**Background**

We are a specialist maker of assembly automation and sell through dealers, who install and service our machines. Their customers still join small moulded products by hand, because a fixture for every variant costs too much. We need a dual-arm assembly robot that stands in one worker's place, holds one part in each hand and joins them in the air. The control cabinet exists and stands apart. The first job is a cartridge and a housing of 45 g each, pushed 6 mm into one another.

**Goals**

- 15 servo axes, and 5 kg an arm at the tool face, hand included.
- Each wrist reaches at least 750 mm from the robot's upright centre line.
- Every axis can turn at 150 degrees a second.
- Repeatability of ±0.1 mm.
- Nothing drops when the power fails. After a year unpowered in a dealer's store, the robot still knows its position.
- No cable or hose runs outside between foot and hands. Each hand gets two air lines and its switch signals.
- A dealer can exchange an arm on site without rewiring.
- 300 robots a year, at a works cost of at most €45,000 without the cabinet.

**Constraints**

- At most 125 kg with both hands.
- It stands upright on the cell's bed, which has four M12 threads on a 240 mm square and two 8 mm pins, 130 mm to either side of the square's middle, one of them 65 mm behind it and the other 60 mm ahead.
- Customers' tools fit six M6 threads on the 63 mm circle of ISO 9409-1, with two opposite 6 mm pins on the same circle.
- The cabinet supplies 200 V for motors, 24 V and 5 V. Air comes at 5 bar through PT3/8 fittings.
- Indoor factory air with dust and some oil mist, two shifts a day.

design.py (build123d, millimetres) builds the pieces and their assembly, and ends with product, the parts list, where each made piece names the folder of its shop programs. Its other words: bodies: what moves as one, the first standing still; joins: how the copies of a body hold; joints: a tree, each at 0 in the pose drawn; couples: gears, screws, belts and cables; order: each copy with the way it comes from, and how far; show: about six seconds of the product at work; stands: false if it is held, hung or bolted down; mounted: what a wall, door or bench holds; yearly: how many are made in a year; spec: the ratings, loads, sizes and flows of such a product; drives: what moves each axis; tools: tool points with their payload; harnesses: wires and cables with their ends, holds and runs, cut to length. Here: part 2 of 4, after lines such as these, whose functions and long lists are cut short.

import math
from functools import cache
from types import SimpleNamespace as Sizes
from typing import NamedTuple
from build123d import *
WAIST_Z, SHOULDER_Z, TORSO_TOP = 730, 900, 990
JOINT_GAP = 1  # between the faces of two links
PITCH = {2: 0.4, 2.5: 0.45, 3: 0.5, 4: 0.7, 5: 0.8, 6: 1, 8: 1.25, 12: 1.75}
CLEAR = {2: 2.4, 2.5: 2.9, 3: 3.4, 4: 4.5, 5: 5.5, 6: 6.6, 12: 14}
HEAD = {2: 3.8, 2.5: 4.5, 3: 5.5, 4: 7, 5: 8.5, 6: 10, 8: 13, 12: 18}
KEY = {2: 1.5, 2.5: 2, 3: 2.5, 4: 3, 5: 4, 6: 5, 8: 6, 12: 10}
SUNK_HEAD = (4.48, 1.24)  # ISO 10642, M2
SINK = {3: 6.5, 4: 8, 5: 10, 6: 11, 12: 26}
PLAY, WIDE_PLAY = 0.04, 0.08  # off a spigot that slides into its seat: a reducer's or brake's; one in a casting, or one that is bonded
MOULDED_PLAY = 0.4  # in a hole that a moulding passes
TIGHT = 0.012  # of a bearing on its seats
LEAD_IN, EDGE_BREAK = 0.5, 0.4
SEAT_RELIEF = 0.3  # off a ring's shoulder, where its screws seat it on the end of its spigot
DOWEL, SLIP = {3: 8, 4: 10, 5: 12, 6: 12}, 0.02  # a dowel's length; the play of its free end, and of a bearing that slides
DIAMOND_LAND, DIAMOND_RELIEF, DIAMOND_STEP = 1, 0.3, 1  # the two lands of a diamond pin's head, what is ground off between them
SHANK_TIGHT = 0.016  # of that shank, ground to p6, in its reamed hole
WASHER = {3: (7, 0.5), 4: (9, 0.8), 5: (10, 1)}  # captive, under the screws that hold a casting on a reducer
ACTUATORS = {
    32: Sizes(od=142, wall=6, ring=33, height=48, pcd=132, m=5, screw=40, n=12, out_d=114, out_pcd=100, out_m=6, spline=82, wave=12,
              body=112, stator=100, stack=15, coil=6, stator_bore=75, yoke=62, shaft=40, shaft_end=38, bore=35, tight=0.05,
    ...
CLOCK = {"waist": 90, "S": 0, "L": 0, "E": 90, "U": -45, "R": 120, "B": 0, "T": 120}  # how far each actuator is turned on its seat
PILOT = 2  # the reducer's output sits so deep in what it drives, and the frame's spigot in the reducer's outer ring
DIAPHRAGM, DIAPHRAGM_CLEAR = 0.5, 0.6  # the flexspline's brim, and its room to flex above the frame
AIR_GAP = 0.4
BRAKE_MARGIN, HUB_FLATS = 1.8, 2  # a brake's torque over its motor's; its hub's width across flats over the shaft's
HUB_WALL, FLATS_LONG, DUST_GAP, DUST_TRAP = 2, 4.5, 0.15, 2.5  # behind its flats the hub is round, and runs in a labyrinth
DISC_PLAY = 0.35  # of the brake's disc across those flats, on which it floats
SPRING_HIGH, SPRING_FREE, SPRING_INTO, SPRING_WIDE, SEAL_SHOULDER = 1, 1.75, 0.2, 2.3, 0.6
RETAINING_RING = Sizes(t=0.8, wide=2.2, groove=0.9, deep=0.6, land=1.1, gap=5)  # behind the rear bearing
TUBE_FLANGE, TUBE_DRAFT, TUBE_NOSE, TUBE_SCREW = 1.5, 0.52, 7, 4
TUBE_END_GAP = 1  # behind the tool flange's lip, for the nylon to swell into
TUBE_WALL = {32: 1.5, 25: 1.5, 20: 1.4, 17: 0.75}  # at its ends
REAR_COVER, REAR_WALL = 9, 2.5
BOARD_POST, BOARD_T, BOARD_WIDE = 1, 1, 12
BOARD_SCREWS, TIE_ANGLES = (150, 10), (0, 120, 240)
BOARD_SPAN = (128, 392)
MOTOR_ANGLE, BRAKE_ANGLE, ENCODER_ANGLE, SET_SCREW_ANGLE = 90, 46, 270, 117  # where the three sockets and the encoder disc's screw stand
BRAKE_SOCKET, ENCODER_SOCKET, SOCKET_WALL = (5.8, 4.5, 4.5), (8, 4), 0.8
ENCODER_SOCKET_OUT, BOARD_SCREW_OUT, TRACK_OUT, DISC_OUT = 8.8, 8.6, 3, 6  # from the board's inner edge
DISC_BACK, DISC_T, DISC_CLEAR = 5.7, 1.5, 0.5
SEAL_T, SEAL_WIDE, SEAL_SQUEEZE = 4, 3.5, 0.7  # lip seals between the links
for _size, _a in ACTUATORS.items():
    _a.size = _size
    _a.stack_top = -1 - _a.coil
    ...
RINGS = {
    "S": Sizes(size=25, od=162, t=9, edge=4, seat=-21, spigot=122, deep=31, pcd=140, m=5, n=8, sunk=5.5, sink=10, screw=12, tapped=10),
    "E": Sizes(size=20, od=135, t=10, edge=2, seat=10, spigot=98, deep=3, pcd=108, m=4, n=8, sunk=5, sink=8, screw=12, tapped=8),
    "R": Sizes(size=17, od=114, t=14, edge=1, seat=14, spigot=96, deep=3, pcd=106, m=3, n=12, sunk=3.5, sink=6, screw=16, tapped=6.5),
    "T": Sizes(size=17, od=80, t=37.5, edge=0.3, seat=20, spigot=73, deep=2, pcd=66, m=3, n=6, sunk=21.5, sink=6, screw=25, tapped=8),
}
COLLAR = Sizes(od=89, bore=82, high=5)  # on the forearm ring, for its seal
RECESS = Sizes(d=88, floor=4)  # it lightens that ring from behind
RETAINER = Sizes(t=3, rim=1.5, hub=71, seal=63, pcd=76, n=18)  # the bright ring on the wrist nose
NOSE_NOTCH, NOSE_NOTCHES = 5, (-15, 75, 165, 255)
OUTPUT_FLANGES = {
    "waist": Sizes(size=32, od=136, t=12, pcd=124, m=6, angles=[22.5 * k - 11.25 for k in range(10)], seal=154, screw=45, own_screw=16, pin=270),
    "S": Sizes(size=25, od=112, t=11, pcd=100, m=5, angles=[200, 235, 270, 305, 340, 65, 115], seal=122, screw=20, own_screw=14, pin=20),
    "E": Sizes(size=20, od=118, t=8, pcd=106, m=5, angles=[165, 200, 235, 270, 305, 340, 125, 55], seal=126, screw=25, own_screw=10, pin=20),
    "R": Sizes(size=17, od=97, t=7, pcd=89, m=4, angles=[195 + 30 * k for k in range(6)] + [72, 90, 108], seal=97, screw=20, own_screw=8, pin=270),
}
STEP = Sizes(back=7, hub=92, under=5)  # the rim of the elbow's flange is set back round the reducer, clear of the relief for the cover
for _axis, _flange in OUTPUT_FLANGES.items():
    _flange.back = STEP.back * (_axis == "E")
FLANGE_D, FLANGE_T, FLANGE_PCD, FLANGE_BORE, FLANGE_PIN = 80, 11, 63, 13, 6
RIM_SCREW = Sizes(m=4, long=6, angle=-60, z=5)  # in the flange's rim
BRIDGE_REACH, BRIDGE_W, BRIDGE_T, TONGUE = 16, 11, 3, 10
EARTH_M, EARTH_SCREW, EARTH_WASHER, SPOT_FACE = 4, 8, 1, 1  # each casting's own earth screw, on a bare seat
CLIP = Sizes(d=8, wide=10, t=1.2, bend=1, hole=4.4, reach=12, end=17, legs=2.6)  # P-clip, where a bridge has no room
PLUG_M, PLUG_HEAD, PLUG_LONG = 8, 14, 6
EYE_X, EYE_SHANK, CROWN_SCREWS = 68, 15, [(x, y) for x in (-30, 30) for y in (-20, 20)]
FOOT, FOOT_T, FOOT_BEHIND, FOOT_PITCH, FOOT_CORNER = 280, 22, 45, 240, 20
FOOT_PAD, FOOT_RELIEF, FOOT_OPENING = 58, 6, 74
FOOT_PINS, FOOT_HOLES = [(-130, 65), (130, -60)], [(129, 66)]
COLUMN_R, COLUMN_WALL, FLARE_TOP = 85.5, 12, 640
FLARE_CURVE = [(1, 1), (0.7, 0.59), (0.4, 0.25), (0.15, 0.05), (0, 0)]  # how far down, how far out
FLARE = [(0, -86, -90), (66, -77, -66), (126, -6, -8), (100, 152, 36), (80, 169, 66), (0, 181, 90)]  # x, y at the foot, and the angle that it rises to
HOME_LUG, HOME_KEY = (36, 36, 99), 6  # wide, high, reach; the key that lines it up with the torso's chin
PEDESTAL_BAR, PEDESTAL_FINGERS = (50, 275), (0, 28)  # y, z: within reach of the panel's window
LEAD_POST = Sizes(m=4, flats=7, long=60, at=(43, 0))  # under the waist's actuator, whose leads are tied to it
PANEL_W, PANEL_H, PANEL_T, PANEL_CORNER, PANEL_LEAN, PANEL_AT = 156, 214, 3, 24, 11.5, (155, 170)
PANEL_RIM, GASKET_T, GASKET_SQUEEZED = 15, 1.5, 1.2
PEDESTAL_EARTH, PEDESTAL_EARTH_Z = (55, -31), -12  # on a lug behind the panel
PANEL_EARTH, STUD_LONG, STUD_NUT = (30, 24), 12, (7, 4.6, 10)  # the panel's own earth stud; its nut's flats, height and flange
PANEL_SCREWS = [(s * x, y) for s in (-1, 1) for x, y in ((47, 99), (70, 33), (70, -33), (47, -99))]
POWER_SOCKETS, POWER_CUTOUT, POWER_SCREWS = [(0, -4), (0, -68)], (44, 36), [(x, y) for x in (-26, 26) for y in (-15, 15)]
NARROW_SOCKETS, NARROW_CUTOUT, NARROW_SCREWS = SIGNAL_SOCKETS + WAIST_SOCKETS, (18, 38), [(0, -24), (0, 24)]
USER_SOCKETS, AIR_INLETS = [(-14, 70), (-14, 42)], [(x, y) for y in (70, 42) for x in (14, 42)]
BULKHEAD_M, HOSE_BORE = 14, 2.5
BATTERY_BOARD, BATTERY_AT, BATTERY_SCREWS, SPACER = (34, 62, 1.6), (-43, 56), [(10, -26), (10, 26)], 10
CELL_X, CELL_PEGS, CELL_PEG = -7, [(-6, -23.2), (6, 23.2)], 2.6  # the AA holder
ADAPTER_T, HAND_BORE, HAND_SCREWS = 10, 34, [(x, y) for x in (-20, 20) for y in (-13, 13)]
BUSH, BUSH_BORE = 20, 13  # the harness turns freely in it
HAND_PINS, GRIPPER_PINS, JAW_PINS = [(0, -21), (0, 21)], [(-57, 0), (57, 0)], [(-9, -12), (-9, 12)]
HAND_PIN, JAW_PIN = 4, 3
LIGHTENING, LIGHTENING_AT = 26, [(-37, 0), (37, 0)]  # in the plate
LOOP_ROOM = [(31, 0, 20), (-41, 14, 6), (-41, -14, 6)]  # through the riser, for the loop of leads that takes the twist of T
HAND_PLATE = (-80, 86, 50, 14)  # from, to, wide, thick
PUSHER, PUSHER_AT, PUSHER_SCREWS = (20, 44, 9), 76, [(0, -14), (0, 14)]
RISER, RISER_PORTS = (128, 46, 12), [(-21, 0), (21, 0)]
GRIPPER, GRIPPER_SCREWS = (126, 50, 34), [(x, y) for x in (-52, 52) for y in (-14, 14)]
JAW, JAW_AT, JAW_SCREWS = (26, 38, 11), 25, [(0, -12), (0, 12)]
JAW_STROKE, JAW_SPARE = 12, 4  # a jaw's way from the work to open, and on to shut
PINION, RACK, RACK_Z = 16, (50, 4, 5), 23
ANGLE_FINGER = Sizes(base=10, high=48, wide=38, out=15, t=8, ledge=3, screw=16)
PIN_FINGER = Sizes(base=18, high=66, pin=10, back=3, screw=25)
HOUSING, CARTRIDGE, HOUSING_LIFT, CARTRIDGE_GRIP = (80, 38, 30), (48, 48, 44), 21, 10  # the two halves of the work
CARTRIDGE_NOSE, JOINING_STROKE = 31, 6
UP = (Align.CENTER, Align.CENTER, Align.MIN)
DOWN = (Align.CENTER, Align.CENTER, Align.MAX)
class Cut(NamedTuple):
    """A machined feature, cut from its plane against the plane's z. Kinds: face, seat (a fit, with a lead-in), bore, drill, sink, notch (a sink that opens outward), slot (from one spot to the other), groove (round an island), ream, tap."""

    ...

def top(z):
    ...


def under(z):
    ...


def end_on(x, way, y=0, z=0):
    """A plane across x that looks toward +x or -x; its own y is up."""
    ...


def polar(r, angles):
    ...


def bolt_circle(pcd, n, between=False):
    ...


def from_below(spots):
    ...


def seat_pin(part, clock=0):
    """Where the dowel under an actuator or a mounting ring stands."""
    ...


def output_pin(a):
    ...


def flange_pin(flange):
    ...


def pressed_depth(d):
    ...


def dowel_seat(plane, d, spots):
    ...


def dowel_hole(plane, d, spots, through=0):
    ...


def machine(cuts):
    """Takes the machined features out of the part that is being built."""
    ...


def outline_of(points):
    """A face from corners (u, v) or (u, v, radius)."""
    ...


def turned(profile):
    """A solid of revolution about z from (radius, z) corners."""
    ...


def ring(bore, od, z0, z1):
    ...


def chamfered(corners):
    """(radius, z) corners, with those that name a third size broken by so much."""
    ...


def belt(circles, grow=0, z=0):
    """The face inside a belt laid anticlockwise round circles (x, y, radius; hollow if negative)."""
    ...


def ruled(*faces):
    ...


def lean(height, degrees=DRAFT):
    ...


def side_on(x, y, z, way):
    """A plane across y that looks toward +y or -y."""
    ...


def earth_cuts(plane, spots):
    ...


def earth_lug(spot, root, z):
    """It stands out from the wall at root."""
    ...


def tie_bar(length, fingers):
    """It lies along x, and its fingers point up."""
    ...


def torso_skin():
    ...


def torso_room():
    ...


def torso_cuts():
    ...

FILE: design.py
def make_torso():
    with BuildPart() as torso:
        add(torso_skin())
        add(torso_room(), mode=Mode.SUBTRACT)
        machine(torso_cuts())
    return torso.part


# ================================================================ pedestal
PANEL = Plane((0, *PANEL_AT), x_dir=(-1, 0, 0), z_dir=(0, math.cos(math.radians(PANEL_LEAN)), math.sin(math.radians(PANEL_LEAN))))
PEDESTAL_TOP, WAIST_SEAT = WAIST_Z - JOINT_GAP / 2, WAIST_Z - ACTUATORS[32].height
ANCHOR_LONG, ANCHOR_WASHER_T = 40, 2.5
ANCHORS = [(x * FOOT_PITCH / 2, FOOT_BEHIND + y * FOOT_PITCH / 2) for x in (-1, 1) for y in (-1, 1)]


def rounded(wide, high, r):
    return [(x * (wide / 2 - r), y * (high / 2 - r), r) for x, y in ((1, 1), (-1, 1), (-1, -1), (1, -1))]


WINDOW = rounded(PANEL_W - 2 * PANEL_RIM, PANEL_H - 2 * PANEL_RIM, 8)


def flare(inset, floor):
    """The column's lower part, which widens from a circle to the foot, sideways and backward."""
    low, way = [], Vector(1, 0)
    for a, b in zip(FLARE, FLARE[1:]):
        arc = Edge.make_tangent_arc((*a[:2], floor), way, (*b[:2], floor))
        way = arc % 1
        low.append([arc @ t + Vector(-(arc % t).Y, (arc % t).X) * inset for t in (0, 0.5, 1)])
    low[-1][2].X = 0
    high = [[Vector(x, y, floor) for x, y in polar(COLUMN_R - inset, (a[2], (a[2] + b[2]) / 2, b[2]))] for a, b in zip(FLARE, FLARE[1:])]
    halves = [[[q + (p - q) * out + Vector(0, 0, (FLARE_TOP - floor) * (1 - down)) for p, q in zip(*arcs)] for arcs in zip(low, high)] for down, out in FLARE_CURVE]
    whole = [half + [[Vector(-p.X, p.Y, p.Z) for p in arc[::-1]] for arc in half[::-1]] for half in halves]
    return Solid.make_loft([Wire([Edge.make_three_point_arc(*arc) for arc in arcs]) for arcs in whole], ruled=True)


@cache
def pedestal_skin():
    with BuildPart() as skin:
        with BuildSketch(), Locations((0, FOOT_BEHIND)):
            RectangleRounded(FOOT, FOOT, FOOT_CORNER)
        extrude(amount=FOOT_T)
        fillet(skin.edges().group_by(Axis.Z)[-1], 2)
        with BuildSketch(), Locations((0, FOOT_BEHIND)):  # it stands on four corner pads
            Rectangle(FOOT + 2, FOOT - 2 * FOOT_PAD)
            Rectangle(FOOT - 2 * FOOT_PAD, FOOT + 2)
        extrude(amount=FOOT_RELIEF, mode=Mode.SUBTRACT)
        add(flare(0, FOOT_T))
        fillet(skin.faces().filter_by(Plane.XY).filter_by_position(Axis.Z, FOOT_T - 0.1, FOOT_T + 0.1)[0].inner_wires()[0].edges(), 2)
        with Locations(Location((0, 0, FLARE_TOP), (0, 0, 90))):
            Cylinder(COLUMN_R, PEDESTAL_TOP - FLARE_TOP, align=UP)
        wide, high, reach = HOME_LUG
        lug = [(wide / 2 - 3, -5, 3), (3 - wide / 2, -5, 3), (0, wide / 2 - high, wide / 2 - 1)]
        add(Plane((0, 0, PEDESTAL_TOP - 3), x_dir=(1, 0, 0), z_dir=(0, -1, 0)).location * ruled(belt(lug, 2, COLUMN_R - 6), belt(lug, 0, reach)))
        seat = rounded(PANEL_W + 2, PANEL_H + 2, PANEL_CORNER + 1)
        add(PANEL.location * ruled(belt(seat, 3, -50), belt(seat)))
    return skin.part


def pedestal_room():
    a, inner = ACTUATORS[32], COLUMN_R - COLUMN_WALL
    with BuildPart() as room:
        add(flare(COLUMN_WALL, FOOT_T - 2))
        add(Rot(0, 0, 90) * turned([(0, FLARE_TOP), (inner, FLARE_TOP), (inner, WAIST_SEAT - 34), (a.body / 2 - 2.5, WAIST_SEAT - 14), (a.body / 2 - 2.5, WAIST_SEAT + 2.5),
                                    (a.od / 2 - 1.5, WAIST_SEAT + 2.5), (a.od / 2 - 1.5, WAIST_Z + 50), (0, WAIST_Z + 53)]))
        add(turned([(0, -52), (FOOT_OPENING / 2, -50), (FOOT_OPENING / 2, FOOT_T), (0, FOOT_T)]))
        add(PANEL.location * ruled(belt(WINDOW, 0, -60), belt(WINDOW, 0, 30)))
        add(Pos(0, *PEDESTAL_BAR) * tie_bar(FOOT, PEDESTAL_FINGERS), mode=Mode.SUBTRACT)
        add(PANEL.location * earth_lug(PEDESTAL_EARTH, (PANEL_W / 2, PEDESTAL_EARTH[1]), PEDESTAL_EARTH_Z), mode=Mode.SUBTRACT)
    return room.part


def pedestal_cuts():
    a = ACTUATORS[32]
    return [
        Cut("foot pads", "face", under(0)),
        Cut("anchor holes", "drill", under(0), CLEAR[12], FOOT_T + 1, [(x, -y) for x, y in ANCHORS]),
        Cut("locating holes", "ream", under(FOOT_RELIEF), 8, FOOT_T - FOOT_RELIEF, [(x, -FOOT_BEHIND - y) for x, y in FOOT_PINS]),
        Cut("shipping holes", "drill", under(FOOT_RELIEF), 12, FOOT_T - FOOT_RELIEF, [(x, -FOOT_BEHIND - y) for x, y in FOOT_HOLES]),
        Cut("waist face", "face", top(PEDESTAL_TOP)),
        Cut("reducer well", "bore", top(PEDESTAL_TOP), a.od + 2, PEDESTAL_TOP - WAIST_SEAT),
        Cut("actuator seat", "seat", top(WAIST_SEAT), a.body, 18),
        Cut("actuator screws", "tap", top(WAIST_SEAT), a.m, a.tapped, bolt_circle(a.pcd, a.n)),
        dowel_seat(top(WAIST_SEAT), a.m, seat_pin(a, CLOCK["waist"])),
        Cut("home keyway", "notch", top(PEDESTAL_TOP - 2), HOME_KEY, 28, [(0, 1 - HOME_LUG[2])]),
        Cut("panel seat", "face", PANEL),
        Cut("panel screws", "tap", PANEL, 4, 8, PANEL_SCREWS),
        *earth_cuts(PANEL.offset(PEDESTAL_EARTH_Z), [PEDESTAL_EARTH]),
    ]


def make_pedestal():
    with BuildPart() as pedestal:
        add(pedestal_skin())
        add(pedestal_room(), mode=Mode.SUBTRACT)
        machine(pedestal_cuts())
    return pedestal.part


# ================================================================ turned pieces
def turned_piece(section, cuts=()):
    with BuildPart() as piece:
        with BuildSketch(Plane.XZ):
            Polygon(*section, align=None)
        revolve(axis=Axis.Z)
        machine(cuts)
    return piece.part


def frame_section(a):
    """Motor housing with its bearing hub. The rear bearing lies between the hub's rib and a retaining ring. The rib also holds the oil seal, and backs the spring of the front bearing, which slides.
    The spigot centres the reducer by its rigid outer ring, and stays clear of the flexspline"""
    body, hub, stator, pilot = (a.body - WIDE_PLAY) / 2, a.bearing[0] / 2 + 3, a.stator / 2 + 0.02, (a.pilot - PLAY) / 2
    front, rear, seal, shoulder = (a.bearing[0] + SLIP) / 2, (a.bearing[0] - TIGHT) / 2, a.seal[0] / 2, a.rear_bearing + a.bearing[1]
    return chamfered([
        (stator, a.frame_end, 0.3), (body, a.frame_end, 0.3), (body, 0), (a.od / 2, 0, 0.3), (a.od / 2, a.wall, 0.3), (pilot, a.wall), (pilot, a.wall + PILOT, 0.3),
        (hub, a.wall + PILOT), (hub, a.hub, LEAD_IN), (front, a.hub, LEAD_IN), (front, a.rib), (seal, a.rib, 0.3), (seal, a.oil_seal),
        (seal - SEAL_SHOULDER, a.oil_seal), (seal - SEAL_SHOULDER, shoulder, LEAD_IN), (rear, shoulder), (rear, a.hub_end, 0.3),
        (stator - 1, a.hub_end), (stator - 1, a.stack_top), (stator, a.stack_top),
    ])


def frame_cuts(a):
    return [
        Cut("flange holes", "drill", top(a.wall), CLEAR[a.m], a.wall, bolt_circle(a.pcd, a.n)),
        Cut("tie screws", "tap", under(a.frame_end), a.tie_m, a.tie - REAR_COVER - a.brake + 1, polar(a.tie_r, TIE_ANGLES)),
        Cut("room for the winding", "groove", under(a.hub_end), a.stator - 2, -a.hub_end, island=min(a.bearing[0] + 6, a.stator_bore + 1)),
        dowel_hole(top(a.wall), a.m, seat_pin(a), a.wall),
    ]


def ring_groove(a):
    """Bore, diameter, from and to."""
    return a.bearing[0] - TIGHT, a.bearing[0] + 2 * RETAINING_RING.deep, a.rear_bearing - RETAINING_RING.groove, a.rear_bearing


def make_frame(size):
    a = ACTUATORS[size]
    with BuildPart() as frame:
        add(turned_piece(frame_section(a), frame_cuts(a)))
        add(ring(*ring_groove(a)), mode=Mode.SUBTRACT)
    return frame.part


def ground_seats(a):
    """Diameter, from and to: under the brake's hub, the bearings, the wave plug, which stops on the journal's shoulder, and the output's seal."""
    return [(a.shaft + a.tight, a.brake_end, a.frame_end), (a.shaft + TIGHT, a.rear_bearing, a.hub), (a.shaft_end + a.tight, a.hub, a.height - 1),
            (a.shaft_end, a.height - 1, a.height + SEAL_T - 1)]


def shaft_section(a, stock=0):
    """Hollow motor shaft with the rotor's yoke, nitrided for the lips of its two seals. Its shoulder for the brake hub is smaller than the brake's bore; stock: what is left for grinding"""
    (brake, _, _), (journal, _, step), (plug, _, land), (lip, _, front) = ((d / 2 + stock, z0, z1) for d, z0, z1 in ground_seats(a))
    disc, collar, yoke, back, rear = (a.shaft_end - SLIP) / 2, a.shaft / 2 + 1.2, (a.yoke - WIDE_PLAY) / 2, a.stack_top - a.stack, a.brake_end - DISC_BACK
    return chamfered([
        (a.bore / 2, rear), (disc, rear, 0.3), (disc, a.brake_end), (brake, a.brake_end, 0.3 + stock), (brake, a.frame_end), (collar, a.frame_end),
        (collar, back - 2), (yoke + 1.5, back - 2), (yoke + 1.5, back), (yoke, back), (yoke, a.stack_top, LEAD_IN), (collar, a.stack_top), (collar, a.rear_bearing),
        (journal, a.rear_bearing), (journal, step, 0.15), (plug, step), (plug, land - 0.5), (lip, land), (lip, front, LEAD_IN + stock), (a.bore / 2, front),
    ])


def make_hollow_shaft(size):
    return turned_piece(shaft_section(ACTUATORS[size]))


def rear_cover_section(a):
    tube, outer = (a.tube + MOULDED_PLAY) / 2, a.body / 2 - 0.1
    return chamfered([(tube, a.end, 0.3), (outer, a.end, 0.3), (outer, a.brake_end), (a.stator / 2, a.brake_end), (a.stator / 2, a.end + REAR_WALL), (tube, a.end + REAR_WALL)])


def tube_screws(a):
    return polar(a.tube / 2 + 3.5, TIE_ANGLES)


def rear_cover_cuts(a):
    return [
        Cut("tube screws", "tap", under(a.end), 2, REAR_WALL + 1, tube_screws(a)),
        Cut("tie screws", "drill", under(a.end), a.tie_m + 0.2, REAR_COVER, polar(a.tie_r, TIE_ANGLES)),
        *[Cut("lead post", "drill", under(a.end), CLEAR[LEAD_POST.m], REAR_WALL, from_below([LEAD_POST.at]))] * (a.size == 32),
    ]


def sockets_of(a):
    """Motor, brake and encoder socket: angle, radius, size of the plug."""
    return [(MOTOR_ANGLE, a.socket_r, a.socket), (BRAKE_ANGLE, a.brake_socket_r, BRAKE_SOCKET), (ENCODER_ANGLE, a.board_r + ENCODER_SOCKET_OUT, ENCODER_SOCKET)]


def socket_windows(a):
    return [Rot(0, 0, angle) * Pos(r, 0, a.end) * belt(rounded(plug[1] + 2.6, plug[0] + 4.4, 1.6)) for angle, r, plug in sockets_of(a)]


def make_rear_cover(size):
    a = ACTUATORS[size]
    with BuildPart() as cover:
        add(turned_piece(rear_cover_section(a), rear_cover_cuts(a)))
        extrude(socket_windows(a), REAR_COVER, dir=(0, 0, 1), mode=Mode.SUBTRACT)
    return cover.part


def cable_tube_section(a):
    """It stands still, and bushes the motor shaft for the harness. Its flange is screwed to the rear cover, its nose is guided in what the output drives.
    Its outside is straight, and its bore is drafted from both ends, so that the harness fills less than half of it"""
    outer, back, front = a.tube / 2, a.end - TUBE_FLANGE, a.height + TUBE_NOSE
    bore, rim, taper = outer - TUBE_WALL[a.size], a.tube / 2 + 7, lean((front - back) / 2, TUBE_DRAFT)
    return chamfered([(bore, back, 1.2), (rim, back), (rim, a.end), (outer, a.end), (outer, front), (bore, front, 0.3), (bore - taper, (front + back) / 2)])

def cable_tube_holes(a):
    hole = turned([(0, 0), (1.1, 0), (1.1, SUNK_HEAD[1] - 0.1 - TUBE_FLANGE), (SUNK_HEAD[0] / 2, -TUBE_FLANGE), (0, -TUBE_FLANGE)])
    return [Pos(x, y, a.end) * hole for x, y in tube_screws(a)]


def make_cable_tube(size):
    with BuildPart() as tube:
        add(turned_piece(cable_tube_section(ACTUATORS[size])))
        add(cable_tube_holes(ACTUATORS[size]), mode=Mode.SUBTRACT)
    return tube.part


def mounting_ring_section(mount):
    a = ACTUATORS[mount.size]
    spigot, bore, well = (mount.spigot - WIDE_PLAY) / 2, a.body / 2, a.od / 2 + (2 if mount.seat < 0 else 1)
    front = [(well, mount.t, LEAD_IN), (well, mount.seat)] if mount.seat < mount.t else []
    back, shoulder = [(bore, -mount.deep)], SEAT_RELIEF * (mount.pcd < mount.spigot)
    if mount is RINGS["R"]:
        back = [(bore, RECESS.floor), (RECESS.d / 2, RECESS.floor), (RECESS.d / 2, -mount.deep)]
        front = [(COLLAR.od / 2, mount.t), (COLLAR.od / 2, mount.t + COLLAR.high, LEAD_IN), (COLLAR.bore / 2, mount.t + COLLAR.high, LEAD_IN), (COLLAR.bore / 2, mount.t)]
    return chamfered([*back, (spigot, -mount.deep, LEAD_IN), (spigot, shoulder), (mount.od / 2, shoulder, LEAD_IN), (mount.od / 2, mount.t, mount.edge), *front, (bore, mount.seat, LEAD_IN)])


def mounting_ring_cuts(axis):
    mount = RINGS[axis]
    a, spots = ACTUATORS[mount.size], bolt_circle(mount.pcd, mount.n, mount.n < 12)
    bottom = -mount.deep if mount.pcd < mount.spigot else 0
    return [
        Cut("screw heads", "notch" if mount.od - mount.pcd - mount.sink < 4 else "sink", top(mount.t), mount.sink, mount.sunk, spots),
        Cut("ring screws", "drill", top(mount.t - mount.sunk), CLEAR[mount.m], mount.t - mount.sunk - bottom, spots),
        Cut("actuator screws", "tap", top(mount.seat), a.m, a.tapped, bolt_circle(a.pcd, a.n)),
        dowel_seat(top(mount.seat), a.m, seat_pin(a, CLOCK[axis])),
        dowel_hole(under(bottom), mount.m, from_below(seat_pin(mount))),
        *[Cut("retainer screws", "tap", top(mount.t), 2, 4.5, bolt_circle(RETAINER.pcd, RETAINER.n)),
          Cut("prising it off", "notch", under(0), NOSE_NOTCH, NOSE_NOTCH, from_below(polar(mount.od / 2 + 0.5, NOSE_NOTCHES)))] * (axis == "T"),
    ]


def make_mounting_ring(axis):
    return turned_piece(mounting_ring_section(RINGS[axis]), mounting_ring_cuts(axis))


def retainer_section():
    k, rim = RETAINER, RINGS["T"].od / 2
    return chamfered([(k.seal / 2 - 1, 0, 0.4), (rim, 0), (rim, k.rim), (k.hub / 2, k.rim), (k.hub / 2, k.t), (k.seal / 2, k.t, 0.3), (k.seal / 2, LEAD_IN), (k.seal / 2 - 1, LEAD_IN)])


def retainer_cuts():
    return [Cut("nose screws", "drill", top(RETAINER.rim), 2.2, RETAINER.rim, bolt_circle(RETAINER.pcd, RETAINER.n))]


def make_seal_retainer():
    return turned_piece(retainer_section(), retainer_cuts())


def flange_section(a, rim):
    """z = 0 lies on the reducer's output. The bore takes the motor shaft's seal, and guides the cable tube."""
    return chamfered([(a.guide / 2, SEAL_T, 0.3), (a.out_seal / 2, SEAL_T), (a.out_seal / 2, 0, LEAD_IN), (a.out_d / 2, 0), (a.out_d / 2, -PILOT, LEAD_IN), *rim])


def output_screw_cuts(a, t, sunk):
    spots = bolt_circle(a.out_pcd, a.n)
    return [Cut("screw heads", "sink", top(t), SINK[a.out_m], sunk, spots), Cut("output screws", "drill", top(t - sunk), CLEAR[a.out_m], t - sunk, spots),
            Cut("pin holes", "ream", top(t), a.out_m - DIAMOND_STEP, t, output_pin(a))]


def output_flange_section(flange):
    a, r = ACTUATORS[flange.size], (flange.od - WIDE_PLAY) / 2
    back, face, hub = -PILOT - flange.back, flange.t - flange.back, STEP.hub / 2
    rim = [(r, back, LEAD_IN), (r, face, LEAD_IN)]
    if flange.back:
        rim = [(a.out_d / 2 + 1.5, -PILOT), (a.out_d / 2 + 4.5, -STEP.under), (hub, -STEP.under), (hub, back, LEAD_IN), *rim, (hub, face), (hub, flange.t, LEAD_IN)]
    return flange_section(a, [*rim, (a.guide / 2, flange.t, max(flange.t - TUBE_NOSE, LEAD_IN))])


def output_flange_cuts(flange):
    a, face = ACTUATORS[flange.size], top(flange.t - flange.back)
    return [*output_screw_cuts(a, flange.t, a.out_m + 0.5), Cut("link screws", "tap", face, flange.m, flange.t + PILOT + 2 * PITCH[flange.m], polar(flange.pcd / 2, flange.angles)),
            dowel_seat(face, flange.m, flange_pin(flange))]


def make_output_flange(axis):
    return turned_piece(output_flange_section(OUTPUT_FLANGES[axis]), output_flange_cuts(OUTPUT_FLANGES[axis]))


TOOL_FACE, TOOL_SUNK, TOOL_PIN_DEEP = FLANGE_T - PILOT, 4, 6
RIM_SEAT = Plane(Rot(0, 0, RIM_SCREW.angle) * end_on(FLANGE_D / 2, 1, z=RIM_SCREW.z).location)
TOOL_SCREWS, TOOL_PINS = bolt_circle(FLANGE_PCD, 6, True), polar(FLANGE_PCD / 2, (0, 180))


def tool_flange_section():
    a, r, hub, throat = ACTUATORS[17], FLANGE_D / 2, RETAINER.hub / 2, TUBE_NOSE + TUBE_END_GAP
    return flange_section(a, [(hub, -PILOT), (hub, 1 - PILOT), (r, 1 - PILOT, LEAD_IN), (r, TOOL_FACE, LEAD_IN), (FLANGE_BORE / 2, TOOL_FACE, LEAD_IN), (FLANGE_BORE / 2, throat, 0.3), (a.guide / 2, throat)])


def tool_flange_cuts():
    return [*output_screw_cuts(ACTUATORS[17], TOOL_FACE, TOOL_SUNK), Cut("tool screws", "tap", top(TOOL_FACE), 6, FLANGE_T + 2, TOOL_SCREWS), Cut("dowel seats", "ream", top(TOOL_FACE), FLANGE_PIN, TOOL_PIN_DEEP, TOOL_PINS)]


def rim_cuts():
    return [Cut("rim screw", "tap", RIM_SEAT, RIM_SCREW.m, RIM_SCREW.long + 1)]


def make_tool_flange():
    return turned_piece(tool_flange_section(), tool_flange_cuts() + rim_cuts())


# ================================================================ bought parts of an actuator
def roller_track(a, r):
    """The square groove that the crossed rollers run in."""
    middle, half = (a.output_back + a.ring) / 2, a.od / 50
    return [(r, middle - half), (r + half, middle), (r, middle + half)]


def make_flexspline(size):
    """Hat-shaped flexspline, with the outer ring of the crossed roller bearing on its brim. That ring has the recess for the frame's spigot."""
    a = ACTUATORS[size]
    inner, outer, race = a.spline / 2 - 0.6, a.spline / 2 - 0.05, a.out_d / 2 + 0.05
    section = chamfered([(inner, a.brim), (a.pilot / 2, a.brim), (a.pilot / 2, a.wall, 0.3), (a.od / 2, a.wall), (a.od / 2, a.ring), (race, a.ring), *roller_track(a, race)[::-1],
                         (race, a.brim + DIAPHRAGM), (outer, a.brim + DIAPHRAGM), (outer, a.height - 1), (inner, a.height - 1)])
    return turned_piece(section, [Cut("screws", "drill", top(a.ring), CLEAR[a.m], a.ring, bolt_circle(a.pcd, a.n))])


def make_circular_spline(size):
    """It is the inner ring of the crossed roller bearing, and the output."""
    a = ACTUATORS[size]
    r = (a.out_d - PLAY) / 2
    section = chamfered([(a.spline / 2, a.output_back), (r, a.output_back), *roller_track(a, r), (r, a.height, LEAD_IN), (a.spline / 2, a.height)])
    return turned_piece(section, [Cut("threads", "drill", top(a.height), a.out_m, 2 * a.out_m + 1, bolt_circle(a.out_pcd, a.n)), dowel_hole(top(a.height), a.out_m, output_pin(a))])


def puller_holes(a):
    return polar(a.shaft / 2 + 3, (0, 180))


def make_wave_generator(size):
    """Its plug has two threads for a puller."""
    a = ACTUATORS[size]
    r, front, nose, bore = a.spline / 2 - 0.65, a.height - 1, a.shaft / 2 + 1.2, a.shaft_end / 2
    back = front - a.wave
    return turned_piece([(bore, a.hub), (nose, a.hub), (nose, back), (r, back), (r, front), (r - 1.2, front), (r - 1.2, front - 1), (r - 4.5, front - 1), (r - 4.5, front), (bore, front)],
                        [Cut("threads", "drill", top(front), 3, a.wave, puller_holes(a))])


def socket(angle, r, plug, root, mouth):
    """A shrouded, keyed header that looks toward -z."""
    with Locations(Rot(0, 0, angle) * Pos(r, 0, mouth)):
        Box(plug[1] + 2 * SOCKET_WALL, plug[0] + 2 * SOCKET_WALL, root - mouth, align=UP)
        Box(plug[1] + 0.2, plug[0] + 0.2, plug[2], align=UP, mode=Mode.SUBTRACT)


def make_stator(size):
    """Lamination stack and end windings; the leads run in a stem through the brake core to their socket."""
    a = ACTUATORS[size]
    with BuildPart() as stator:
        add(ring(a.stator_bore, a.stator, a.stack_top - a.stack, a.stack_top))
        inner, outer = a.stator_bore / 2 + 1.5, a.stator / 2 - 2
        add(turned(chamfered([(inner, a.frame_end + 1, 1), (outer, a.frame_end + 1, 1), (outer, -1, 1), (inner, -1, 1)])))
        with Locations(Rot(0, 0, MOTOR_ANGLE) * Pos((inner + outer) / 2, 0, a.frame_end - 1)):
            Box(3, a.socket[0], 3, align=UP)
        socket(*sockets_of(a)[0], a.frame_end - 0.5, a.end)
    return stator.part


def make_rotor(size):
    a = ACTUATORS[size]
    outer, back = a.stator_bore / 2 - AIR_GAP, a.stack_top - a.stack
    return turned_piece(chamfered([(a.yoke / 2, back, LEAD_IN), (outer, back), (outer, a.stack_top), (a.yoke / 2, a.stack_top)]))


def lining_r(a):
    return a.socket_r - a.socket[1] / 2 - 2.5


def make_brake(size):
    """Side plate, armature and field core with coil and springs; its back carries the encoder board.
    Two close lands round the hub, each behind a groove that catches what is flung off, keep the linings' dust from the encoder."""
    a = ACTUATORS[size]
    bore, outer, spigot, face = a.shaft / 2 + HUB_WALL + DUST_GAP, a.body / 2 - 0.1, a.stator / 2 - PLAY / 2, a.frame_end
    with BuildPart() as brake:
        add(turned([(bore, a.brake_end), (outer, a.brake_end), (outer, face), (spigot, face), (spigot, face + 1), (spigot - 1, face + 1), (spigot - 1, face),
                    (bore, face), (bore, face - 1.5), (lining_r(a) + 0.5, face - 1.5), (lining_r(a) + 0.5, face - 3.7), (bore, face - 3.7)]))
        with Locations([(0, 0, z) for z in (face - FLATS_LONG, (face - FLATS_LONG + a.brake_end - 1) / 2)]):
            Cylinder(bore + DUST_TRAP, 1, align=UP, mode=Mode.SUBTRACT)
        with Locations(Rot(0, 0, MOTOR_ANGLE) * Pos(a.socket_r, 0, a.brake_end)):
            Box(a.socket[1] + 2.2, a.socket[0] + 2.2, a.brake + 1, align=UP, mode=Mode.SUBTRACT)
        socket(*sockets_of(a)[1], a.brake_end, a.end)
        with Locations((0, 0, a.brake_end)), Locations(polar(a.tie_r, TIE_ANGLES)):
            Cylinder(a.tie_m / 2 + 0.1, a.brake, align=UP, mode=Mode.SUBTRACT)
        with Locations((0, 0, a.brake_end - BOARD_POST)), Locations(board_screws(a)):
            Cylinder(2, BOARD_POST, align=UP)
            Cylinder(1, 5, align=UP, mode=Mode.SUBTRACT)
    return brake.part


def hub_outline(a, play=0):
    with BuildSketch() as outline:
        Circle(a.shaft / 2 + HUB_WALL + play / 2)
        Rectangle(a.shaft + HUB_FLATS + play, a.shaft + HUB_FLATS + play, mode=Mode.INTERSECT)
    return outline.sketch


def make_brake_hub(size):
    a = ACTUATORS[size]
    with BuildPart() as hub:
        extrude(top(a.brake_end) * hub_outline(a), a.brake)
        with Locations((0, 0, a.brake_end)):
            Cylinder(a.shaft / 2 + HUB_WALL, a.brake - FLATS_LONG, align=UP)
        machine([Cut("bore", "seat", top(a.frame_end), a.shaft, a.brake)])
    return hub.part


def make_brake_disc(size):
    """It floats on the hub's four flats, and finds its own place between armature and side plate."""
    a = ACTUATORS[size]
    with BuildPart() as disc:
        add(ring(a.shaft, 2 * lining_r(a), a.frame_end - 3.6, a.frame_end - 1.6))
        extrude(top(a.brake_end) * hub_outline(a, DISC_PLAY), a.brake, mode=Mode.SUBTRACT)
    return disc.part


def set_screw_seat(a):
    return Rot(0, 0, SET_SCREW_ANGLE) * end_on((a.shaft_end - SLIP) / 2 + 2, 1, z=a.brake_end - 2.4).location


def make_encoder_disc(size):
    """A magnet ring on a hub with a set screw. Its field runs through one sine wave a turn, of 60 mT at the sensors."""
    a = ACTUATORS[size]
    bore, hub, back = a.shaft_end / 2, a.shaft_end / 2 + 2, a.brake_end - DISC_BACK
    return turned_piece([(bore, back), (a.disc_r, back), (a.disc_r, back + DISC_T), (hub, back + DISC_T), (hub, a.brake_end), (bore, a.brake_end)],
                        [Cut("thread", "drill", Plane(set_screw_seat(a)).offset(0.5), 2, 3)])


def board_screws(a):
    return polar(a.board_r + BOARD_SCREW_OUT, BOARD_SCREWS)


def make_encoder_board(size):
    """Its parts look toward the rear cover, so the actuator's angles run clockwise on it."""
    a = ACTUATORS[size]
    with BuildPart() as board:
        with BuildSketch(Plane.XZ.rotated((0, 0, -BOARD_SPAN[1]))), Locations((a.board_r, 0)):
            Rectangle(BOARD_WIDE, BOARD_T, align=Align.MIN)
        revolve(axis=Axis.Z, revolution_arc=BOARD_SPAN[1] - BOARD_SPAN[0])
        with Locations([(x, -y) for x, y in board_screws(a)]):
            Hole(1.1)
    return board.part


def ball_track(r, wide):
    """The deep groove that the balls run in"""
    return [(r, wide / 2 - 1.2), (r - 0.6, wide / 2 - 0.5), (r - 0.6, wide / 2 + 0.5), (r, wide / 2 + 1.2)]


def make_bearing_inner(size):
    a = ACTUATORS[size]
    od, wide = a.bearing
    r = a.shaft / 2 + (od - a.shaft) / 6
    return turned_piece(chamfered([(a.shaft / 2, 0, 0.3), (r, 0), *ball_track(r, wide), (r, wide), (a.shaft / 2, wide, 0.3)]))


def make_bearing_outer(size):
    """With balls, cage and shields."""
    a = ACTUATORS[size]
    od, wide = a.bearing
    shield, race = a.shaft / 2 + (od - a.shaft) / 6 + 0.04, od / 2 - (od - a.shaft) / 6
    return turned_piece(chamfered([(shield, 0.4), (race, 0.4), (race, 0), (od / 2, 0, 0.3), (od / 2, wide, 0.3), (race, wide), (race, wide - 0.4), (shield, wide - 0.4),
                                   *ball_track(shield, wide)[::-1]]))


def make_wave_spring(size):
    """It lies flat, and so stops the shaft, before the encoder disc can reach the rear cover. Its waves are drawn a little into the bearing that they press on"""
    waves, t, _ = ACTUATORS[size].spring
    r, wave = ACTUATORS[size].bearing[0] / 2 - 0.2, (SPRING_HIGH + SPRING_INTO - t) / 2
    edges = [Edge.make_spline([(*polar(radius, [turn])[0], wave + wave * math.cos(math.radians(waves * turn))) for turn in range(0, 360, 10)], periodic=True) for radius in (r - SPRING_WIDE, r)]
    with BuildPart() as spring:
        extrude(Face.make_surface_from_curves(*edges), t, dir=(0, 0, 1))
    return spring.part


def make_retaining_ring(size):
    """One open turn of flat wire, without lugs."""
    d = ring_groove(ACTUATORS[size])[1]
    with BuildPart() as turn:
        add(ring(d - 2 * RETAINING_RING.wide, d, 0, RETAINING_RING.t))
        with Locations((d / 2, 0)):
            Box(d / 2, RETAINING_RING.gap, RETAINING_RING.t, align=UP, mode=Mode.SUBTRACT)
    return turn.part


def make_oil_seal(shaft, od, wide):
    """Its lip looks toward +z. Case and lip are drawn as fitted; free, the case is 0.2 larger and the lip 0.5 smaller"""
    lip, r = shaft / 2, od / 2
    return turned_piece([(lip + 0.8, 0.2), (r - 1, 0.2), (r - 1, 0), (r, 0), (r, wide), (r - 1, wide), (r - 1, 1), (lip + 1.6, 1), (lip + 1, wide - 0.5), (lip, wide - 0.5), (lip, wide - 1.3)])


def make_joint_seal(d):
    """Axial lip seal: its case is pressed into the turning link, its lip, drawn free, is pressed back to z = 0 by the fixed one.
    The case is sold 0.3 over its seat, and drawn as pressed in"""
    r, high = d / 2, JOINT_GAP + SEAL_T
    return turned_piece([(r - 1.6, -SEAL_SQUEEZE), (r - 0.6, -SEAL_SQUEEZE), (r - 2.6, 2.2), (r, 2.2), (r, high), (r - SEAL_WIDE, high), (r - SEAL_WIDE, 2.2)])


def make_collar_seal(d):
    """Its case is pressed on the forearm ring's collar, down to the face. Its lip, drawn free, points outward and runs in the wrist carrier's bore."""
    bore, lip = COLLAR.od / 2 - 0.15, d / 2 + 0.4
    return turned_piece([(bore, 0), (bore + 1.5, 0), (bore + 1.5, 3.6), (lip - 0.6, 1.8), (lip, 2.4), (bore + 1.5, COLLAR.high), (bore, COLLAR.high)])


def make_cable_bridge():
    """The harness is tied to its tongue, whose wider end keeps the tie on"""
    with BuildPart() as bridge:
        with BuildSketch():
            with Locations((BRIDGE_REACH / 2, 0)):
                RectangleRounded(BRIDGE_REACH + BRIDGE_W, BRIDGE_W, 2)
            with Locations((BRIDGE_REACH, TONGUE - 1)):
                Rectangle(5, 12)
            with Locations((BRIDGE_REACH, TONGUE + 5.5)):
                RectangleRounded(8, 3, 1)
            Circle(CLEAR[4] / 2, mode=Mode.SUBTRACT)
        extrude(amount=BRIDGE_T)
    return bridge.part


# ================================================================ standard parts
def make_screw(m, length):
    """ISO 4762."""
    with BuildPart() as screw:
        Cylinder(m / 2, length, align=DOWN)
        Cylinder(HEAD[m] / 2, m, align=UP)
        chamfer(screw.edges().sort_by(Axis.Z)[-1], m / 10)
        with BuildSketch(top(m)):
            RegularPolygon(KEY[m] / 2, 6, major_radius=False)
        extrude(amount=-0.55 * m, mode=Mode.SUBTRACT)
    return screw.part


def make_washer_screw(m, length):
    """Cap screw with a captive hardened washer after ISO 10644, which stands on z = 0."""
    wide, t = WASHER[m]
    with BuildPart() as screw:
        with Locations((0, 0, t)):
            add(make_screw(m, length))
        Cylinder(wide / 2, t, align=UP)
    return screw.part


def make_sunk_screw():
    """ISO 10642, M2."""
    with BuildPart() as screw:
        add(turned([(0, -TUBE_SCREW), (1, -TUBE_SCREW), (1, -SUNK_HEAD[1]), (SUNK_HEAD[0] / 2, 0), (0, 0)]))
        with BuildSketch():
            RegularPolygon(0.65, 6, major_radius=False)
        extrude(amount=-0.9, mode=Mode.SUBTRACT)
    return screw.part


def make_set_screw(m, length, key):
    """ISO 4026."""
    with BuildPart() as screw:
        add(turned(chamfered([(0, -length), (m / 2, -length, m / 8), (m / 2, 0), (0, 0)])))
        with BuildSketch():
            RegularPolygon(key / 2, 6, major_radius=False)
        extrude(amount=-0.4 * m, mode=Mode.SUBTRACT)
    return screw.part


def make_earth_screw():
    """With a captive serrated lock washer after DIN 6798, which stands on z = 0."""
    with BuildPart() as screw:
        with Locations((0, 0, EARTH_WASHER)):
            add(make_screw(EARTH_M, EARTH_SCREW))
        Cylinder(EARTH_M, EARTH_WASHER, align=UP)
    return screw.part


def make_earth_stud():
    """Self-clinching; its head lies flush in the sheet, at z = 0."""
    return turned_piece(chamfered([(0, 0), (EARTH_M / 2, 0), (EARTH_M / 2, STUD_LONG, 0.45), (0, STUD_LONG)]))


def make_earth_nut():
    """The teeth under its flange are left off"""
    flats, high, flange = STUD_NUT
    with BuildPart() as nut:
        with BuildSketch():
            RegularPolygon(flats / 2, 6, major_radius=False)
        extrude(amount=high)
        add(turned([(0, 0), (flange / 2, 0), (flange / 2, 0.8), (flats / 2 - 0.2, 1.5), (0, 1.5)]))
        Hole(EARTH_M / 2)
    return nut.part


def make_cable_clip():
    """The harness runs along y."""
    c = CLIP
    loop, bend, upper = (c.d + c.t) / 2, c.bend + c.t / 2, c.legs - c.t / 2
    middle = loop + c.t / 2
    fall = math.degrees(math.asin((middle - upper - bend) / (loop + bend)))
    x = (loop + bend) * math.cos(math.radians(fall))
    with BuildPart() as clip:
        with BuildLine(Plane.XZ) as band:
            Line((c.end, c.t / 2), (0, c.t / 2))
            CenterArc((0, middle), loop, -90, -270 - fall)
            CenterArc((x, upper + bend), bend, 180 - fall, 90 + fall)
            Line((x, upper), (c.end, upper))
        with BuildSketch(end_on(c.end, -1, z=c.t / 2)):
            Rectangle(c.wide, c.t)
        sweep(path=band.line)
        with Locations((c.reach, 0)):
            Hole(c.hole / 2)
        fillet(clip.edges().filter_by(Axis.Z).group_by(Axis.X)[-1], 0.4 * c.wide)
    return clip.part


def make_anchor_washer():
    return turned_piece([(6.5, 0), (12, 0), (12, ANCHOR_WASHER_T), (6.5, ANCHOR_WASHER_T)])


def make_dowel(d):
    """ISO 2338, m6."""
    return turned_piece(chamfered([(0, 0), (d / 2, 0, 0.4), (d / 2, DOWEL[d], 0.4), (0, DOWEL[d])]))


def make_diamond_pin(d):
    """Its shank stands on the shoulder, z = 0. The head below bears on two lands only, which look along y."""
    head, flank, land = DOWEL[d] - pressed_depth(d), d / 2 - DIAMOND_RELIEF, DIAMOND_LAND / 2
    shank, long, edge = (d - DIAMOND_STEP + SHANK_TIGHT) / 2, DOWEL[d] / 2, math.sqrt((d / 2) ** 2 - land**2)
    with BuildPart() as pin:
        add(turned(chamfered([(0, -head), (d / 2, -head, 0.4), (d / 2, 0), (shank, 0), (shank, long, 0.3), (0, long)])))
        with BuildSketch(), PolarLocations(0, 2):
            Polygon((flank, 0), (land, -edge), (land, -d), (d, -d), (d, d), (land, d), (land, edge), align=None)
        extrude(amount=-head, mode=Mode.SUBTRACT)
    return pin.part


def make_lifting_eye():
    """JIS B 1168, M8."""
    with BuildPart() as eye:
        Cylinder(4, EYE_SHANK, align=DOWN)
        Cone(8, 7, 6, align=UP)
        with Locations(Location((0, 0, 19), (90, 0, 0))):
            Torus(13.2, 3.1)
    return eye.part


def make_screw_plug():
    with BuildPart() as plug:
        add(turned([(0, -PLUG_LONG), (PLUG_M / 2, -PLUG_LONG), (PLUG_M / 2, 0), (PLUG_HEAD / 2, 0), (PLUG_HEAD / 2, 1.2), (PLUG_HEAD / 2 - 2.5, 3), (0, 3)]))
        with BuildSketch():
            RegularPolygon(2.5, 6, major_radius=False)
        extrude(amount=3, mode=Mode.SUBTRACT)
    return plug.part


# ================================================================ connector panel; z runs out of the pedestal
def about(centres, spots):
    return [(x + u, y + v) for x, y in centres for u, v in spots]


def panel_cuts():
    return [Cut("socket screws", "tap", top(PANEL_T), 3, PANEL_T + 1, about(POWER_SOCKETS, POWER_SCREWS) + about(NARROW_SOCKETS, NARROW_SCREWS))]


def panel_blank():
    with BuildSketch() as blank:
        RectangleRounded(PANEL_W, PANEL_H, PANEL_CORNER)
        for spots, cutout in ((POWER_SOCKETS, POWER_CUTOUT), (NARROW_SOCKETS, NARROW_CUTOUT)):
            with Locations(spots):
                RectangleRounded(*cutout, 2, mode=Mode.SUBTRACT)
        for spots, d in ((USER_SOCKETS + AIR_INLETS, BULKHEAD_M), (PANEL_SCREWS, CLEAR[4]), (about([BATTERY_AT], BATTERY_SCREWS), CLEAR[3]), ([PANEL_EARTH], EARTH_M)):
            with Locations(spots):
                Circle(d / 2 + 0.1 * (d > 10), mode=Mode.SUBTRACT)
    return blank.sketch


def make_connector_panel():
    with BuildPart() as panel:
        extrude(panel_blank(), PANEL_T)
        machine(panel_cuts())
    return panel.part


def make_panel_gasket():
    with BuildPart() as gasket:
        with BuildSketch():
            RectangleRounded(PANEL_W, PANEL_H, PANEL_CORNER)
            add(belt(WINDOW), mode=Mode.SUBTRACT)
            with Locations(PANEL_SCREWS):
                Circle(CLEAR[4] / 2, mode=Mode.SUBTRACT)
        extrude(amount=GASKET_T)
    return gasket.part


INSERT_DEEP = 14


def make_panel_socket(cutout, screws, keys):
    """Rectangular industrial connector: flange and hood on the panel's face at z = 0, the insert behind it. Key ribs in the hood let only its own kind of plug in."""
    wide, high = cutout
    with BuildPart() as housing:
        with BuildSketch():
            RectangleRounded(max(wide + 6, 2 * abs(screws[0][0]) + 7), max(high + 6, 2 * abs(screws[0][1]) + 7), 3)
            with Locations(screws):
                Circle(CLEAR[3] / 2, mode=Mode.SUBTRACT)
        extrude(amount=3)
        with BuildSketch(top(-INSERT_DEEP)):
            RectangleRounded(wide - 0.6, high - 0.6, 2)
        extrude(amount=INSERT_DEEP + 18)
        with BuildSketch(top(18)):
            RectangleRounded(wide - 4, high - 4, 1)
        extrude(amount=-11, mode=Mode.SUBTRACT)
        with Locations([(side * (wide / 2 - 2.5), y, 18) for side, y in keys]):
            Box(2, 3, 11, align=DOWN)
    return housing.part


def make_bulkhead(fitting):
    """A body with a hexagon in front of the panel and a thread behind it."""
    with BuildPart() as body:
        with BuildSketch():
            RegularPolygon(fitting.flats / 2, 6, major_radius=False, rotation=15)
        extrude(amount=fitting.high)
        Cylinder(BULKHEAD_M / 2, INSERT_DEEP, align=DOWN)
        with Locations((0, 0, fitting.high)):
            Hole(fitting.mouth / 2, fitting.deep)
            if fitting.bore:
                Hole(fitting.bore / 2)
    return body.part


def make_lock_nut():
    with BuildPart() as nut:
        with BuildSketch():
            RegularPolygon(17 / 2, 6, major_radius=False, rotation=15)
            Circle(BULKHEAD_M / 2, mode=Mode.SUBTRACT)
        extrude(amount=4)
    return nut.part


def make_spacer(m, flats, long):
    with BuildPart() as spacer:
        with BuildSketch():
            RegularPolygon(flats / 2, 6, major_radius=False)
            Circle(m / 2, mode=Mode.SUBTRACT)
        extrude(amount=long)
    return spacer.part


def make_battery_board():
    with BuildPart() as board:
        Box(*BATTERY_BOARD, align=UP)
        with Locations([(x, -y) for x, y in BATTERY_SCREWS]):
            Hole(1.6)
        with Locations(about([(CELL_X, 0)], CELL_PEGS)):
            Hole(CELL_PEG / 2)
    return board.part


# ================================================================ hands
def adapter_section():
    return chamfered([(BUSH / 2, 0, LEAD_IN), (FLANGE_D / 2, 0, LEAD_IN), (FLANGE_D / 2, ADAPTER_T, LEAD_IN), (BUSH / 2, ADAPTER_T, LEAD_IN)])


def make_harness_bush():
    bore, r = BUSH_BORE / 2, (BUSH + WIDE_PLAY) / 2
    return turned_piece(chamfered([(bore, 0, LEAD_IN), (r, 0, 1), (r, ADAPTER_T), (r - 1, ADAPTER_T), (bore, ADAPTER_T / 2)]))


HAND_TURN = 30  # of the hand's own axes against the tool flange's


def adapter_cuts():
    plate = top(ADAPTER_T).rotated((0, 0, HAND_TURN))
    return [
        Cut("screw heads", "sink", top(ADAPTER_T), SINK[6], 6.2, TOOL_SCREWS),
        Cut("tool screws", "drill", top(ADAPTER_T - 6.2), CLEAR[6], ADAPTER_T - 6.2, TOOL_SCREWS),
        dowel_hole(top(ADAPTER_T), FLANGE_PIN, TOOL_PINS, ADAPTER_T),
        dowel_seat(plate, HAND_PIN, HAND_PINS),
        Cut("plate screws", "tap", plate, 5, ADAPTER_T + 2, HAND_SCREWS),
    ]


def make_hand_adapter():
    return turned_piece(adapter_section(), adapter_cuts())


def hand_plate_cuts():
    t = HAND_PLATE[3]
    return [
        Cut("hose passage", "bore", top(t), HAND_BORE, t),
        Cut("lightening pockets", "bore", top(t), LIGHTENING, t - 3, LIGHTENING_AT),
        Cut("screw heads", "sink", top(t), SINK[5], 8, HAND_SCREWS),
        Cut("plate screws", "drill", top(t - 8), CLEAR[5], t - 8, HAND_SCREWS),
        Cut("gripper and pusher screws", "drill", top(t), CLEAR[5], t, GRIPPER_SCREWS + about([(PUSHER_AT, 0)], PUSHER_SCREWS)),
        dowel_hole(top(t), HAND_PIN, HAND_PINS, t),
        dowel_seat(top(t), HAND_PIN, GRIPPER_PINS),
    ]


def make_hand_plate():
    start, stop, wide, t = HAND_PLATE
    with BuildPart() as plate:
        with BuildSketch(), Locations(((start + stop) / 2, 0)):
            RectangleRounded(stop - start, wide, 2)
        extrude(amount=t)
        machine(hand_plate_cuts())
    return plate.part


def pusher_cuts():
    return [Cut("plate screws", "tap", top(PUSHER[2]), 5, PUSHER[2] + 2, PUSHER_SCREWS)]


def make_pusher_block():
    with BuildPart() as block:
        with BuildSketch():
            RectangleRounded(*PUSHER[:2], 2)
        extrude(amount=PUSHER[2])
        machine(pusher_cuts())
    return block.part


RISER_SIDES = [side_on(0, way * RISER[1] / 2, RISER[2] / 2, way) for way in (-1, 1)]


def riser_cuts():
    t = RISER[2]
    return [
        Cut("gripper screws", "drill", top(t), CLEAR[5], t, GRIPPER_SCREWS),
        dowel_hole(top(t), HAND_PIN, GRIPPER_PINS, t),
        *(Cut("accessory holes", "tap", side, 5, 6, RISER_PORTS) for side in RISER_SIDES),
    ]


def make_gripper_riser():
    with BuildPart() as riser:
        with BuildSketch():
            RectangleRounded(*RISER[:2], 2)
            add(belt(LOOP_ROOM), mode=Mode.SUBTRACT)
        extrude(amount=RISER[2])
        machine(riser_cuts())
    return riser.part


RAIL, JAW_LIFT, RACK_Y = (14, 10), 4, (PINION + RACK[1]) / 2 + 0.1
# Under the gripper: a block with the air ports and the switches' socket, and the seat of the clip that relieves them
PORT_BLOCK, PORT_FACE = (32, 10, 5), end_on(-41, 1, z=-5)
AIR_PORTS, AIR_PORT_LONG, SWITCH_AT, SWITCH_SOCKET = [(12, 0), (4, 0)], 1, (-9, 0), (10, 5.3, 4.5)
HAND_CLIP = (-12, -4)

def make_gripper():
    """Low-profile air gripper: two pistons with racks on one pinion, and a guide rail on top.
    Springs behind the pistons keep it shut without air. Pistons and springs lie inside, and are left off"""
    long, wide, high = GRIPPER
    with BuildPart() as body:
        Box(long, wide, high, align=UP)
        chamfer(body.edges().filter_by(Axis.X), 1.5)
        with Locations([(0, way * wide / 2, 14) for way in (-1, 1)]):  # grooves for the switches
            Box(long, 8, 6, mode=Mode.SUBTRACT)
        with Locations([Location((x * long / 2, y * 10, 18), (0, 90, 0)) for x in (-1, 1) for y in (-1, 1)]):  # cylinder caps
            Cylinder(9, 4, mode=Mode.SUBTRACT)
        with Locations(Location((2 - long / 2, 10, 18), (0, -90, 0))):  # stroke adjuster
            Cylinder(5, 8, align=UP)
            Cylinder(2.5, 20, align=UP)
        with Locations((0, 0, high)):
            Box(long - 2, *RAIL, align=UP)
        with Locations([(way * (long / 2 - 4), 0, high + RAIL[1]) for way in (-1, 1)]):  # end stops
            Cylinder(2.8, 3, align=UP)
        with Locations(GRIPPER_SCREWS):
            Cylinder(2.5, 10, align=UP, mode=Mode.SUBTRACT)
        machine([dowel_seat(under(0), HAND_PIN, GRIPPER_PINS)])
        with Locations(HAND_CLIP):
            Cylinder(2, 9, align=UP, mode=Mode.SUBTRACT)
        with Locations(PORT_FACE):
            Box(*PORT_BLOCK, align=DOWN)
            with Locations(AIR_PORTS):
                Cylinder(3.5, AIR_PORT_LONG, align=UP)
                Cylinder(HOSE_BORE / 2, AIR_PORT_LONG, align=UP, mode=Mode.SUBTRACT)
            with Locations(SWITCH_AT):
                Box(SWITCH_SOCKET[0] + 0.2, SWITCH_SOCKET[1] + 0.2, SWITCH_SOCKET[2], align=DOWN, mode=Mode.SUBTRACT)
        with Locations((0, 0, RACK_Z - 0.1)):
            Box(2 * (JAW_AT + JAW_STROKE + RACK[1]), PINION + 2 * RACK[1] + 0.4, RACK[2] + 0.2, align=UP, mode=Mode.SUBTRACT)
            Cylinder(2.5, RACK[2] + 0.2, align=UP)
        with Locations((0, 0, RACK_Z)), PolarLocations(0, 2), Locations((JAW_AT + (JAW_STROKE - JAW_SPARE) / 2, RACK_Y)):
            Box(JAW_STROKE + JAW_SPARE + 2 * RACK[1], RACK[1] + 0.2, high, align=UP, mode=Mode.SUBTRACT)
    return body.part


def make_gripper_jaw():
    with BuildPart() as jaw:
        Box(*JAW, align=UP)
        chamfer(jaw.edges().filter_by(Axis.X), 0.8)
        Box(JAW[0], RAIL[0] + 0.1, 2 * (RAIL[1] - JAW_LIFT) + 0.1, mode=Mode.SUBTRACT)
        with Locations((0, 0, JAW[2])), Locations(JAW_SCREWS):
            Hole(2.5, 9)
        machine([dowel_seat(top(JAW[2]), JAW_PIN, JAW_PINS)])
        drop = GRIPPER[2] + JAW_LIFT - RACK_Z
        with Locations((RACK[1], RACK_Y, -drop)):  # its rack, inside the body
            Box(*RACK, align=(Align.MAX, Align.CENTER, Align.MIN))
            Box(2 * RACK[1], RACK[1], drop, align=(Align.MAX, Align.CENTER, Align.MIN))
    return jaw.part


def make_gripper_pinion():
    return turned_piece([(2.55, 0), (PINION / 2, 0), (PINION / 2, RACK[2]), (2.55, RACK[2])])


def finger_cuts(finger):
    return [Cut("jaw screws", "drill", under(0), CLEAR[5], finger.base, JAW_SCREWS), dowel_hole(under(0), JAW_PIN, from_below(JAW_PINS))]


def angle_finger_profile():
    f = ANGLE_FINGER
    return Plane.XZ * outline_of([(-JAW[0] / 2, 0), (f.out + f.t, 0, 6), (f.out + f.t, f.high, 3), (f.out - f.ledge, f.high), (f.out - f.ledge, f.base, 6.5), (-JAW[0] / 2, f.base)])


def make_angle_finger():
    """A square ledge backs the housing against the joining push."""
    f = ANGLE_FINGER
    with BuildPart() as finger:
        extrude(angle_finger_profile(), f.wide / 2, both=True)
        with Locations((0, 0, HOUSING_LIFT)):
            Box(2 * f.out, f.wide, f.high, align=UP, mode=Mode.SUBTRACT)
        machine(finger_cuts(f))
    return finger.part


def make_pin_finger():
    f = PIN_FINGER
    with BuildPart() as finger:
        with BuildSketch():
            RectangleRounded(*JAW[:2], 2)
        extrude(amount=f.base)
        with BuildSketch(), Locations((-f.back, 0)):
            RectangleRounded(f.pin, f.pin, 2)
        extrude(amount=f.high)
        machine(finger_cuts(f))
    return finger.part


def make_work_housing():
    long, wide, high = HOUSING
    with BuildPart() as housing:
        Box(long, wide, high, align=UP)
        fillet(housing.edges().filter_by(Axis.Z), 3)
        with Locations((0, 0, high)):
            Box(long - 6, wide - 6, 2 * high - 30, mode=Mode.SUBTRACT)
        with GridLocations(0, 6, 1, 6):
            Box(long, 3, 20, mode=Mode.SUBTRACT)
    return housing.part


def make_work_cartridge():
    with BuildPart() as cartridge:
        Box(*CARTRIDGE[:2], CARTRIDGE[2] - JOINING_STROKE, rotation=(0, 0, 45), align=UP)
        fillet(cartridge.edges().filter_by(Axis.Z), 3)
        Cylinder(CARTRIDGE_NOSE / 2, CARTRIDGE[2], align=UP)  # its nose enters the housing's pocket
        chamfer(cartridge.edges().sort_by(Axis.Z)[-1], 1.5)
        with GridLocations(7, 7, 3, 5):  # cavities for the contacts
            Box(4, 4, 16, mode=Mode.SUBTRACT)
        with Locations([(way * (JAW_AT - PIN_FINGER.back - PIN_FINGER.pin / 2 + 10), 0) for way in (-1, 1)]):
            Box(20, CARTRIDGE[1], 2 * CARTRIDGE_GRIP, mode=Mode.SUBTRACT)
    return cartridge.part


# ================================================================ assembly
WHITE, BLUE = "#e9edea paint", "#0a22d8 plastic"
BED = Pos(0, 0, ANCHOR_LONG - ANCHOR_WASHER_T - FOOT_T)  # the face of the bed that the foot is screwed to; every place counts from it
FLIP = Rot(180, 0, 0)
ALONG_X = end_on(0, 1).location
AXES = "SLEURBT"
LINK_NAMES = ["shoulder", "upper arm", "elbow", "forearm", "wrist carrier", "wrist", "hand"]
# Reducer size, ratio, rated and peak torque in N m.
GEARING = {"waist": (32, 100, 137, 333), "S": (25, 120, 87, 167), "L": (25, 120, 87, 167), "E": (20, 120, 52, 87), "U": (20, 120, 52, 87),
           "R": (17, 100, 16, 37), "B": (17, 100, 16, 37), "T": (17, 80, 13, 29)}

PIECES, MAKERS, PLACES = {}, {}, {}
BODIES, JOINS, JOINTS, COUPLES, DRIVES, TOOLS, ORDER = {"base": []}, [], [], [], [], [], []
BENCHES = {}  # the steps of each piece that is fitted out under the press
UNITS = {}  # for the wiring: each actuator's, gripper's, socket's, earth screw's, cable bridge's and clip's place and copies


def made(name, material, finish, maker, *args):
    PIECES[name] = {"folder": name.lower().replace(" ", "_"), "material": material, "finish": finish}
    MAKERS[name] = (maker, args)
    return name


def bought(name, sold_as, maker, *args, **facts):
    PIECES[name] = {"bought": sold_as, **facts}
    MAKERS[name] = (maker, args)
    return name


def threads(m, spots, z0, z1, male=False, pitch=None):
    return [{"male": male, "d": m, "pitch": pitch or PITCH[m], "from": [x, y, z0], "to": [x, y, z1]} for x, y in spots]


def point(place, *at):
    return [round(v, 4) for v in (BED * place * Pos(*at)).position]


def heading(place, *way):
    return [round(v, 7) for v in ((place * Pos(*way)).position - place.position).normalized()]


def copy_of(name, place, body):
    PLACES.setdefault(name, []).append(BED * place)
    copy = f"{name}-{len(PLACES[name])}"
    BODIES.setdefault(body, []).append(copy)
    return copy


def step(copies, place, travel, order=ORDER):
    """They come in along the z of place: from +z, or from -z if travel is negative."""
    order.append({"put": copies, "from": heading(place, 0, 0, travel), "travel": abs(travel)} if travel else {"put": copies})


def fit(name, place, body, travel, order=ORDER, join=None, way=None):
    copy = copy_of(name, place, body)
    step([copy], way or place, travel, order)
    if join:
        JOINS.append([copy, *join])
    return copy


def screws(m, length, place, z, spots, body, order=ORDER, finish=None, beyond=1, aside=None):
    """Cap screws whose heads bear at z of place and look toward its +z; aside: the way to the opening that they are brought in by."""
    name = {None: "Screw", WHITE: "Painted screw", "stainless steel": "Bright screw"}.get(finish, "Cover screw") + f" M{m}x{length}"
    bought(name, f"ISO4762 M{m}x{length}", make_screw, m, length, finish=finish or "blackened steel")
    copies = [copy_of(name, place * Pos(x, y, z), body) for x, y in spots]
    if aside:
        order.append({"put": copies, "path": [list(Vector(heading(place, 0, 0, 1)) * (length + beyond)), list(Vector(aside) * 60)]})
    else:
        step(copies, place, length + beyond, order)
    return copies
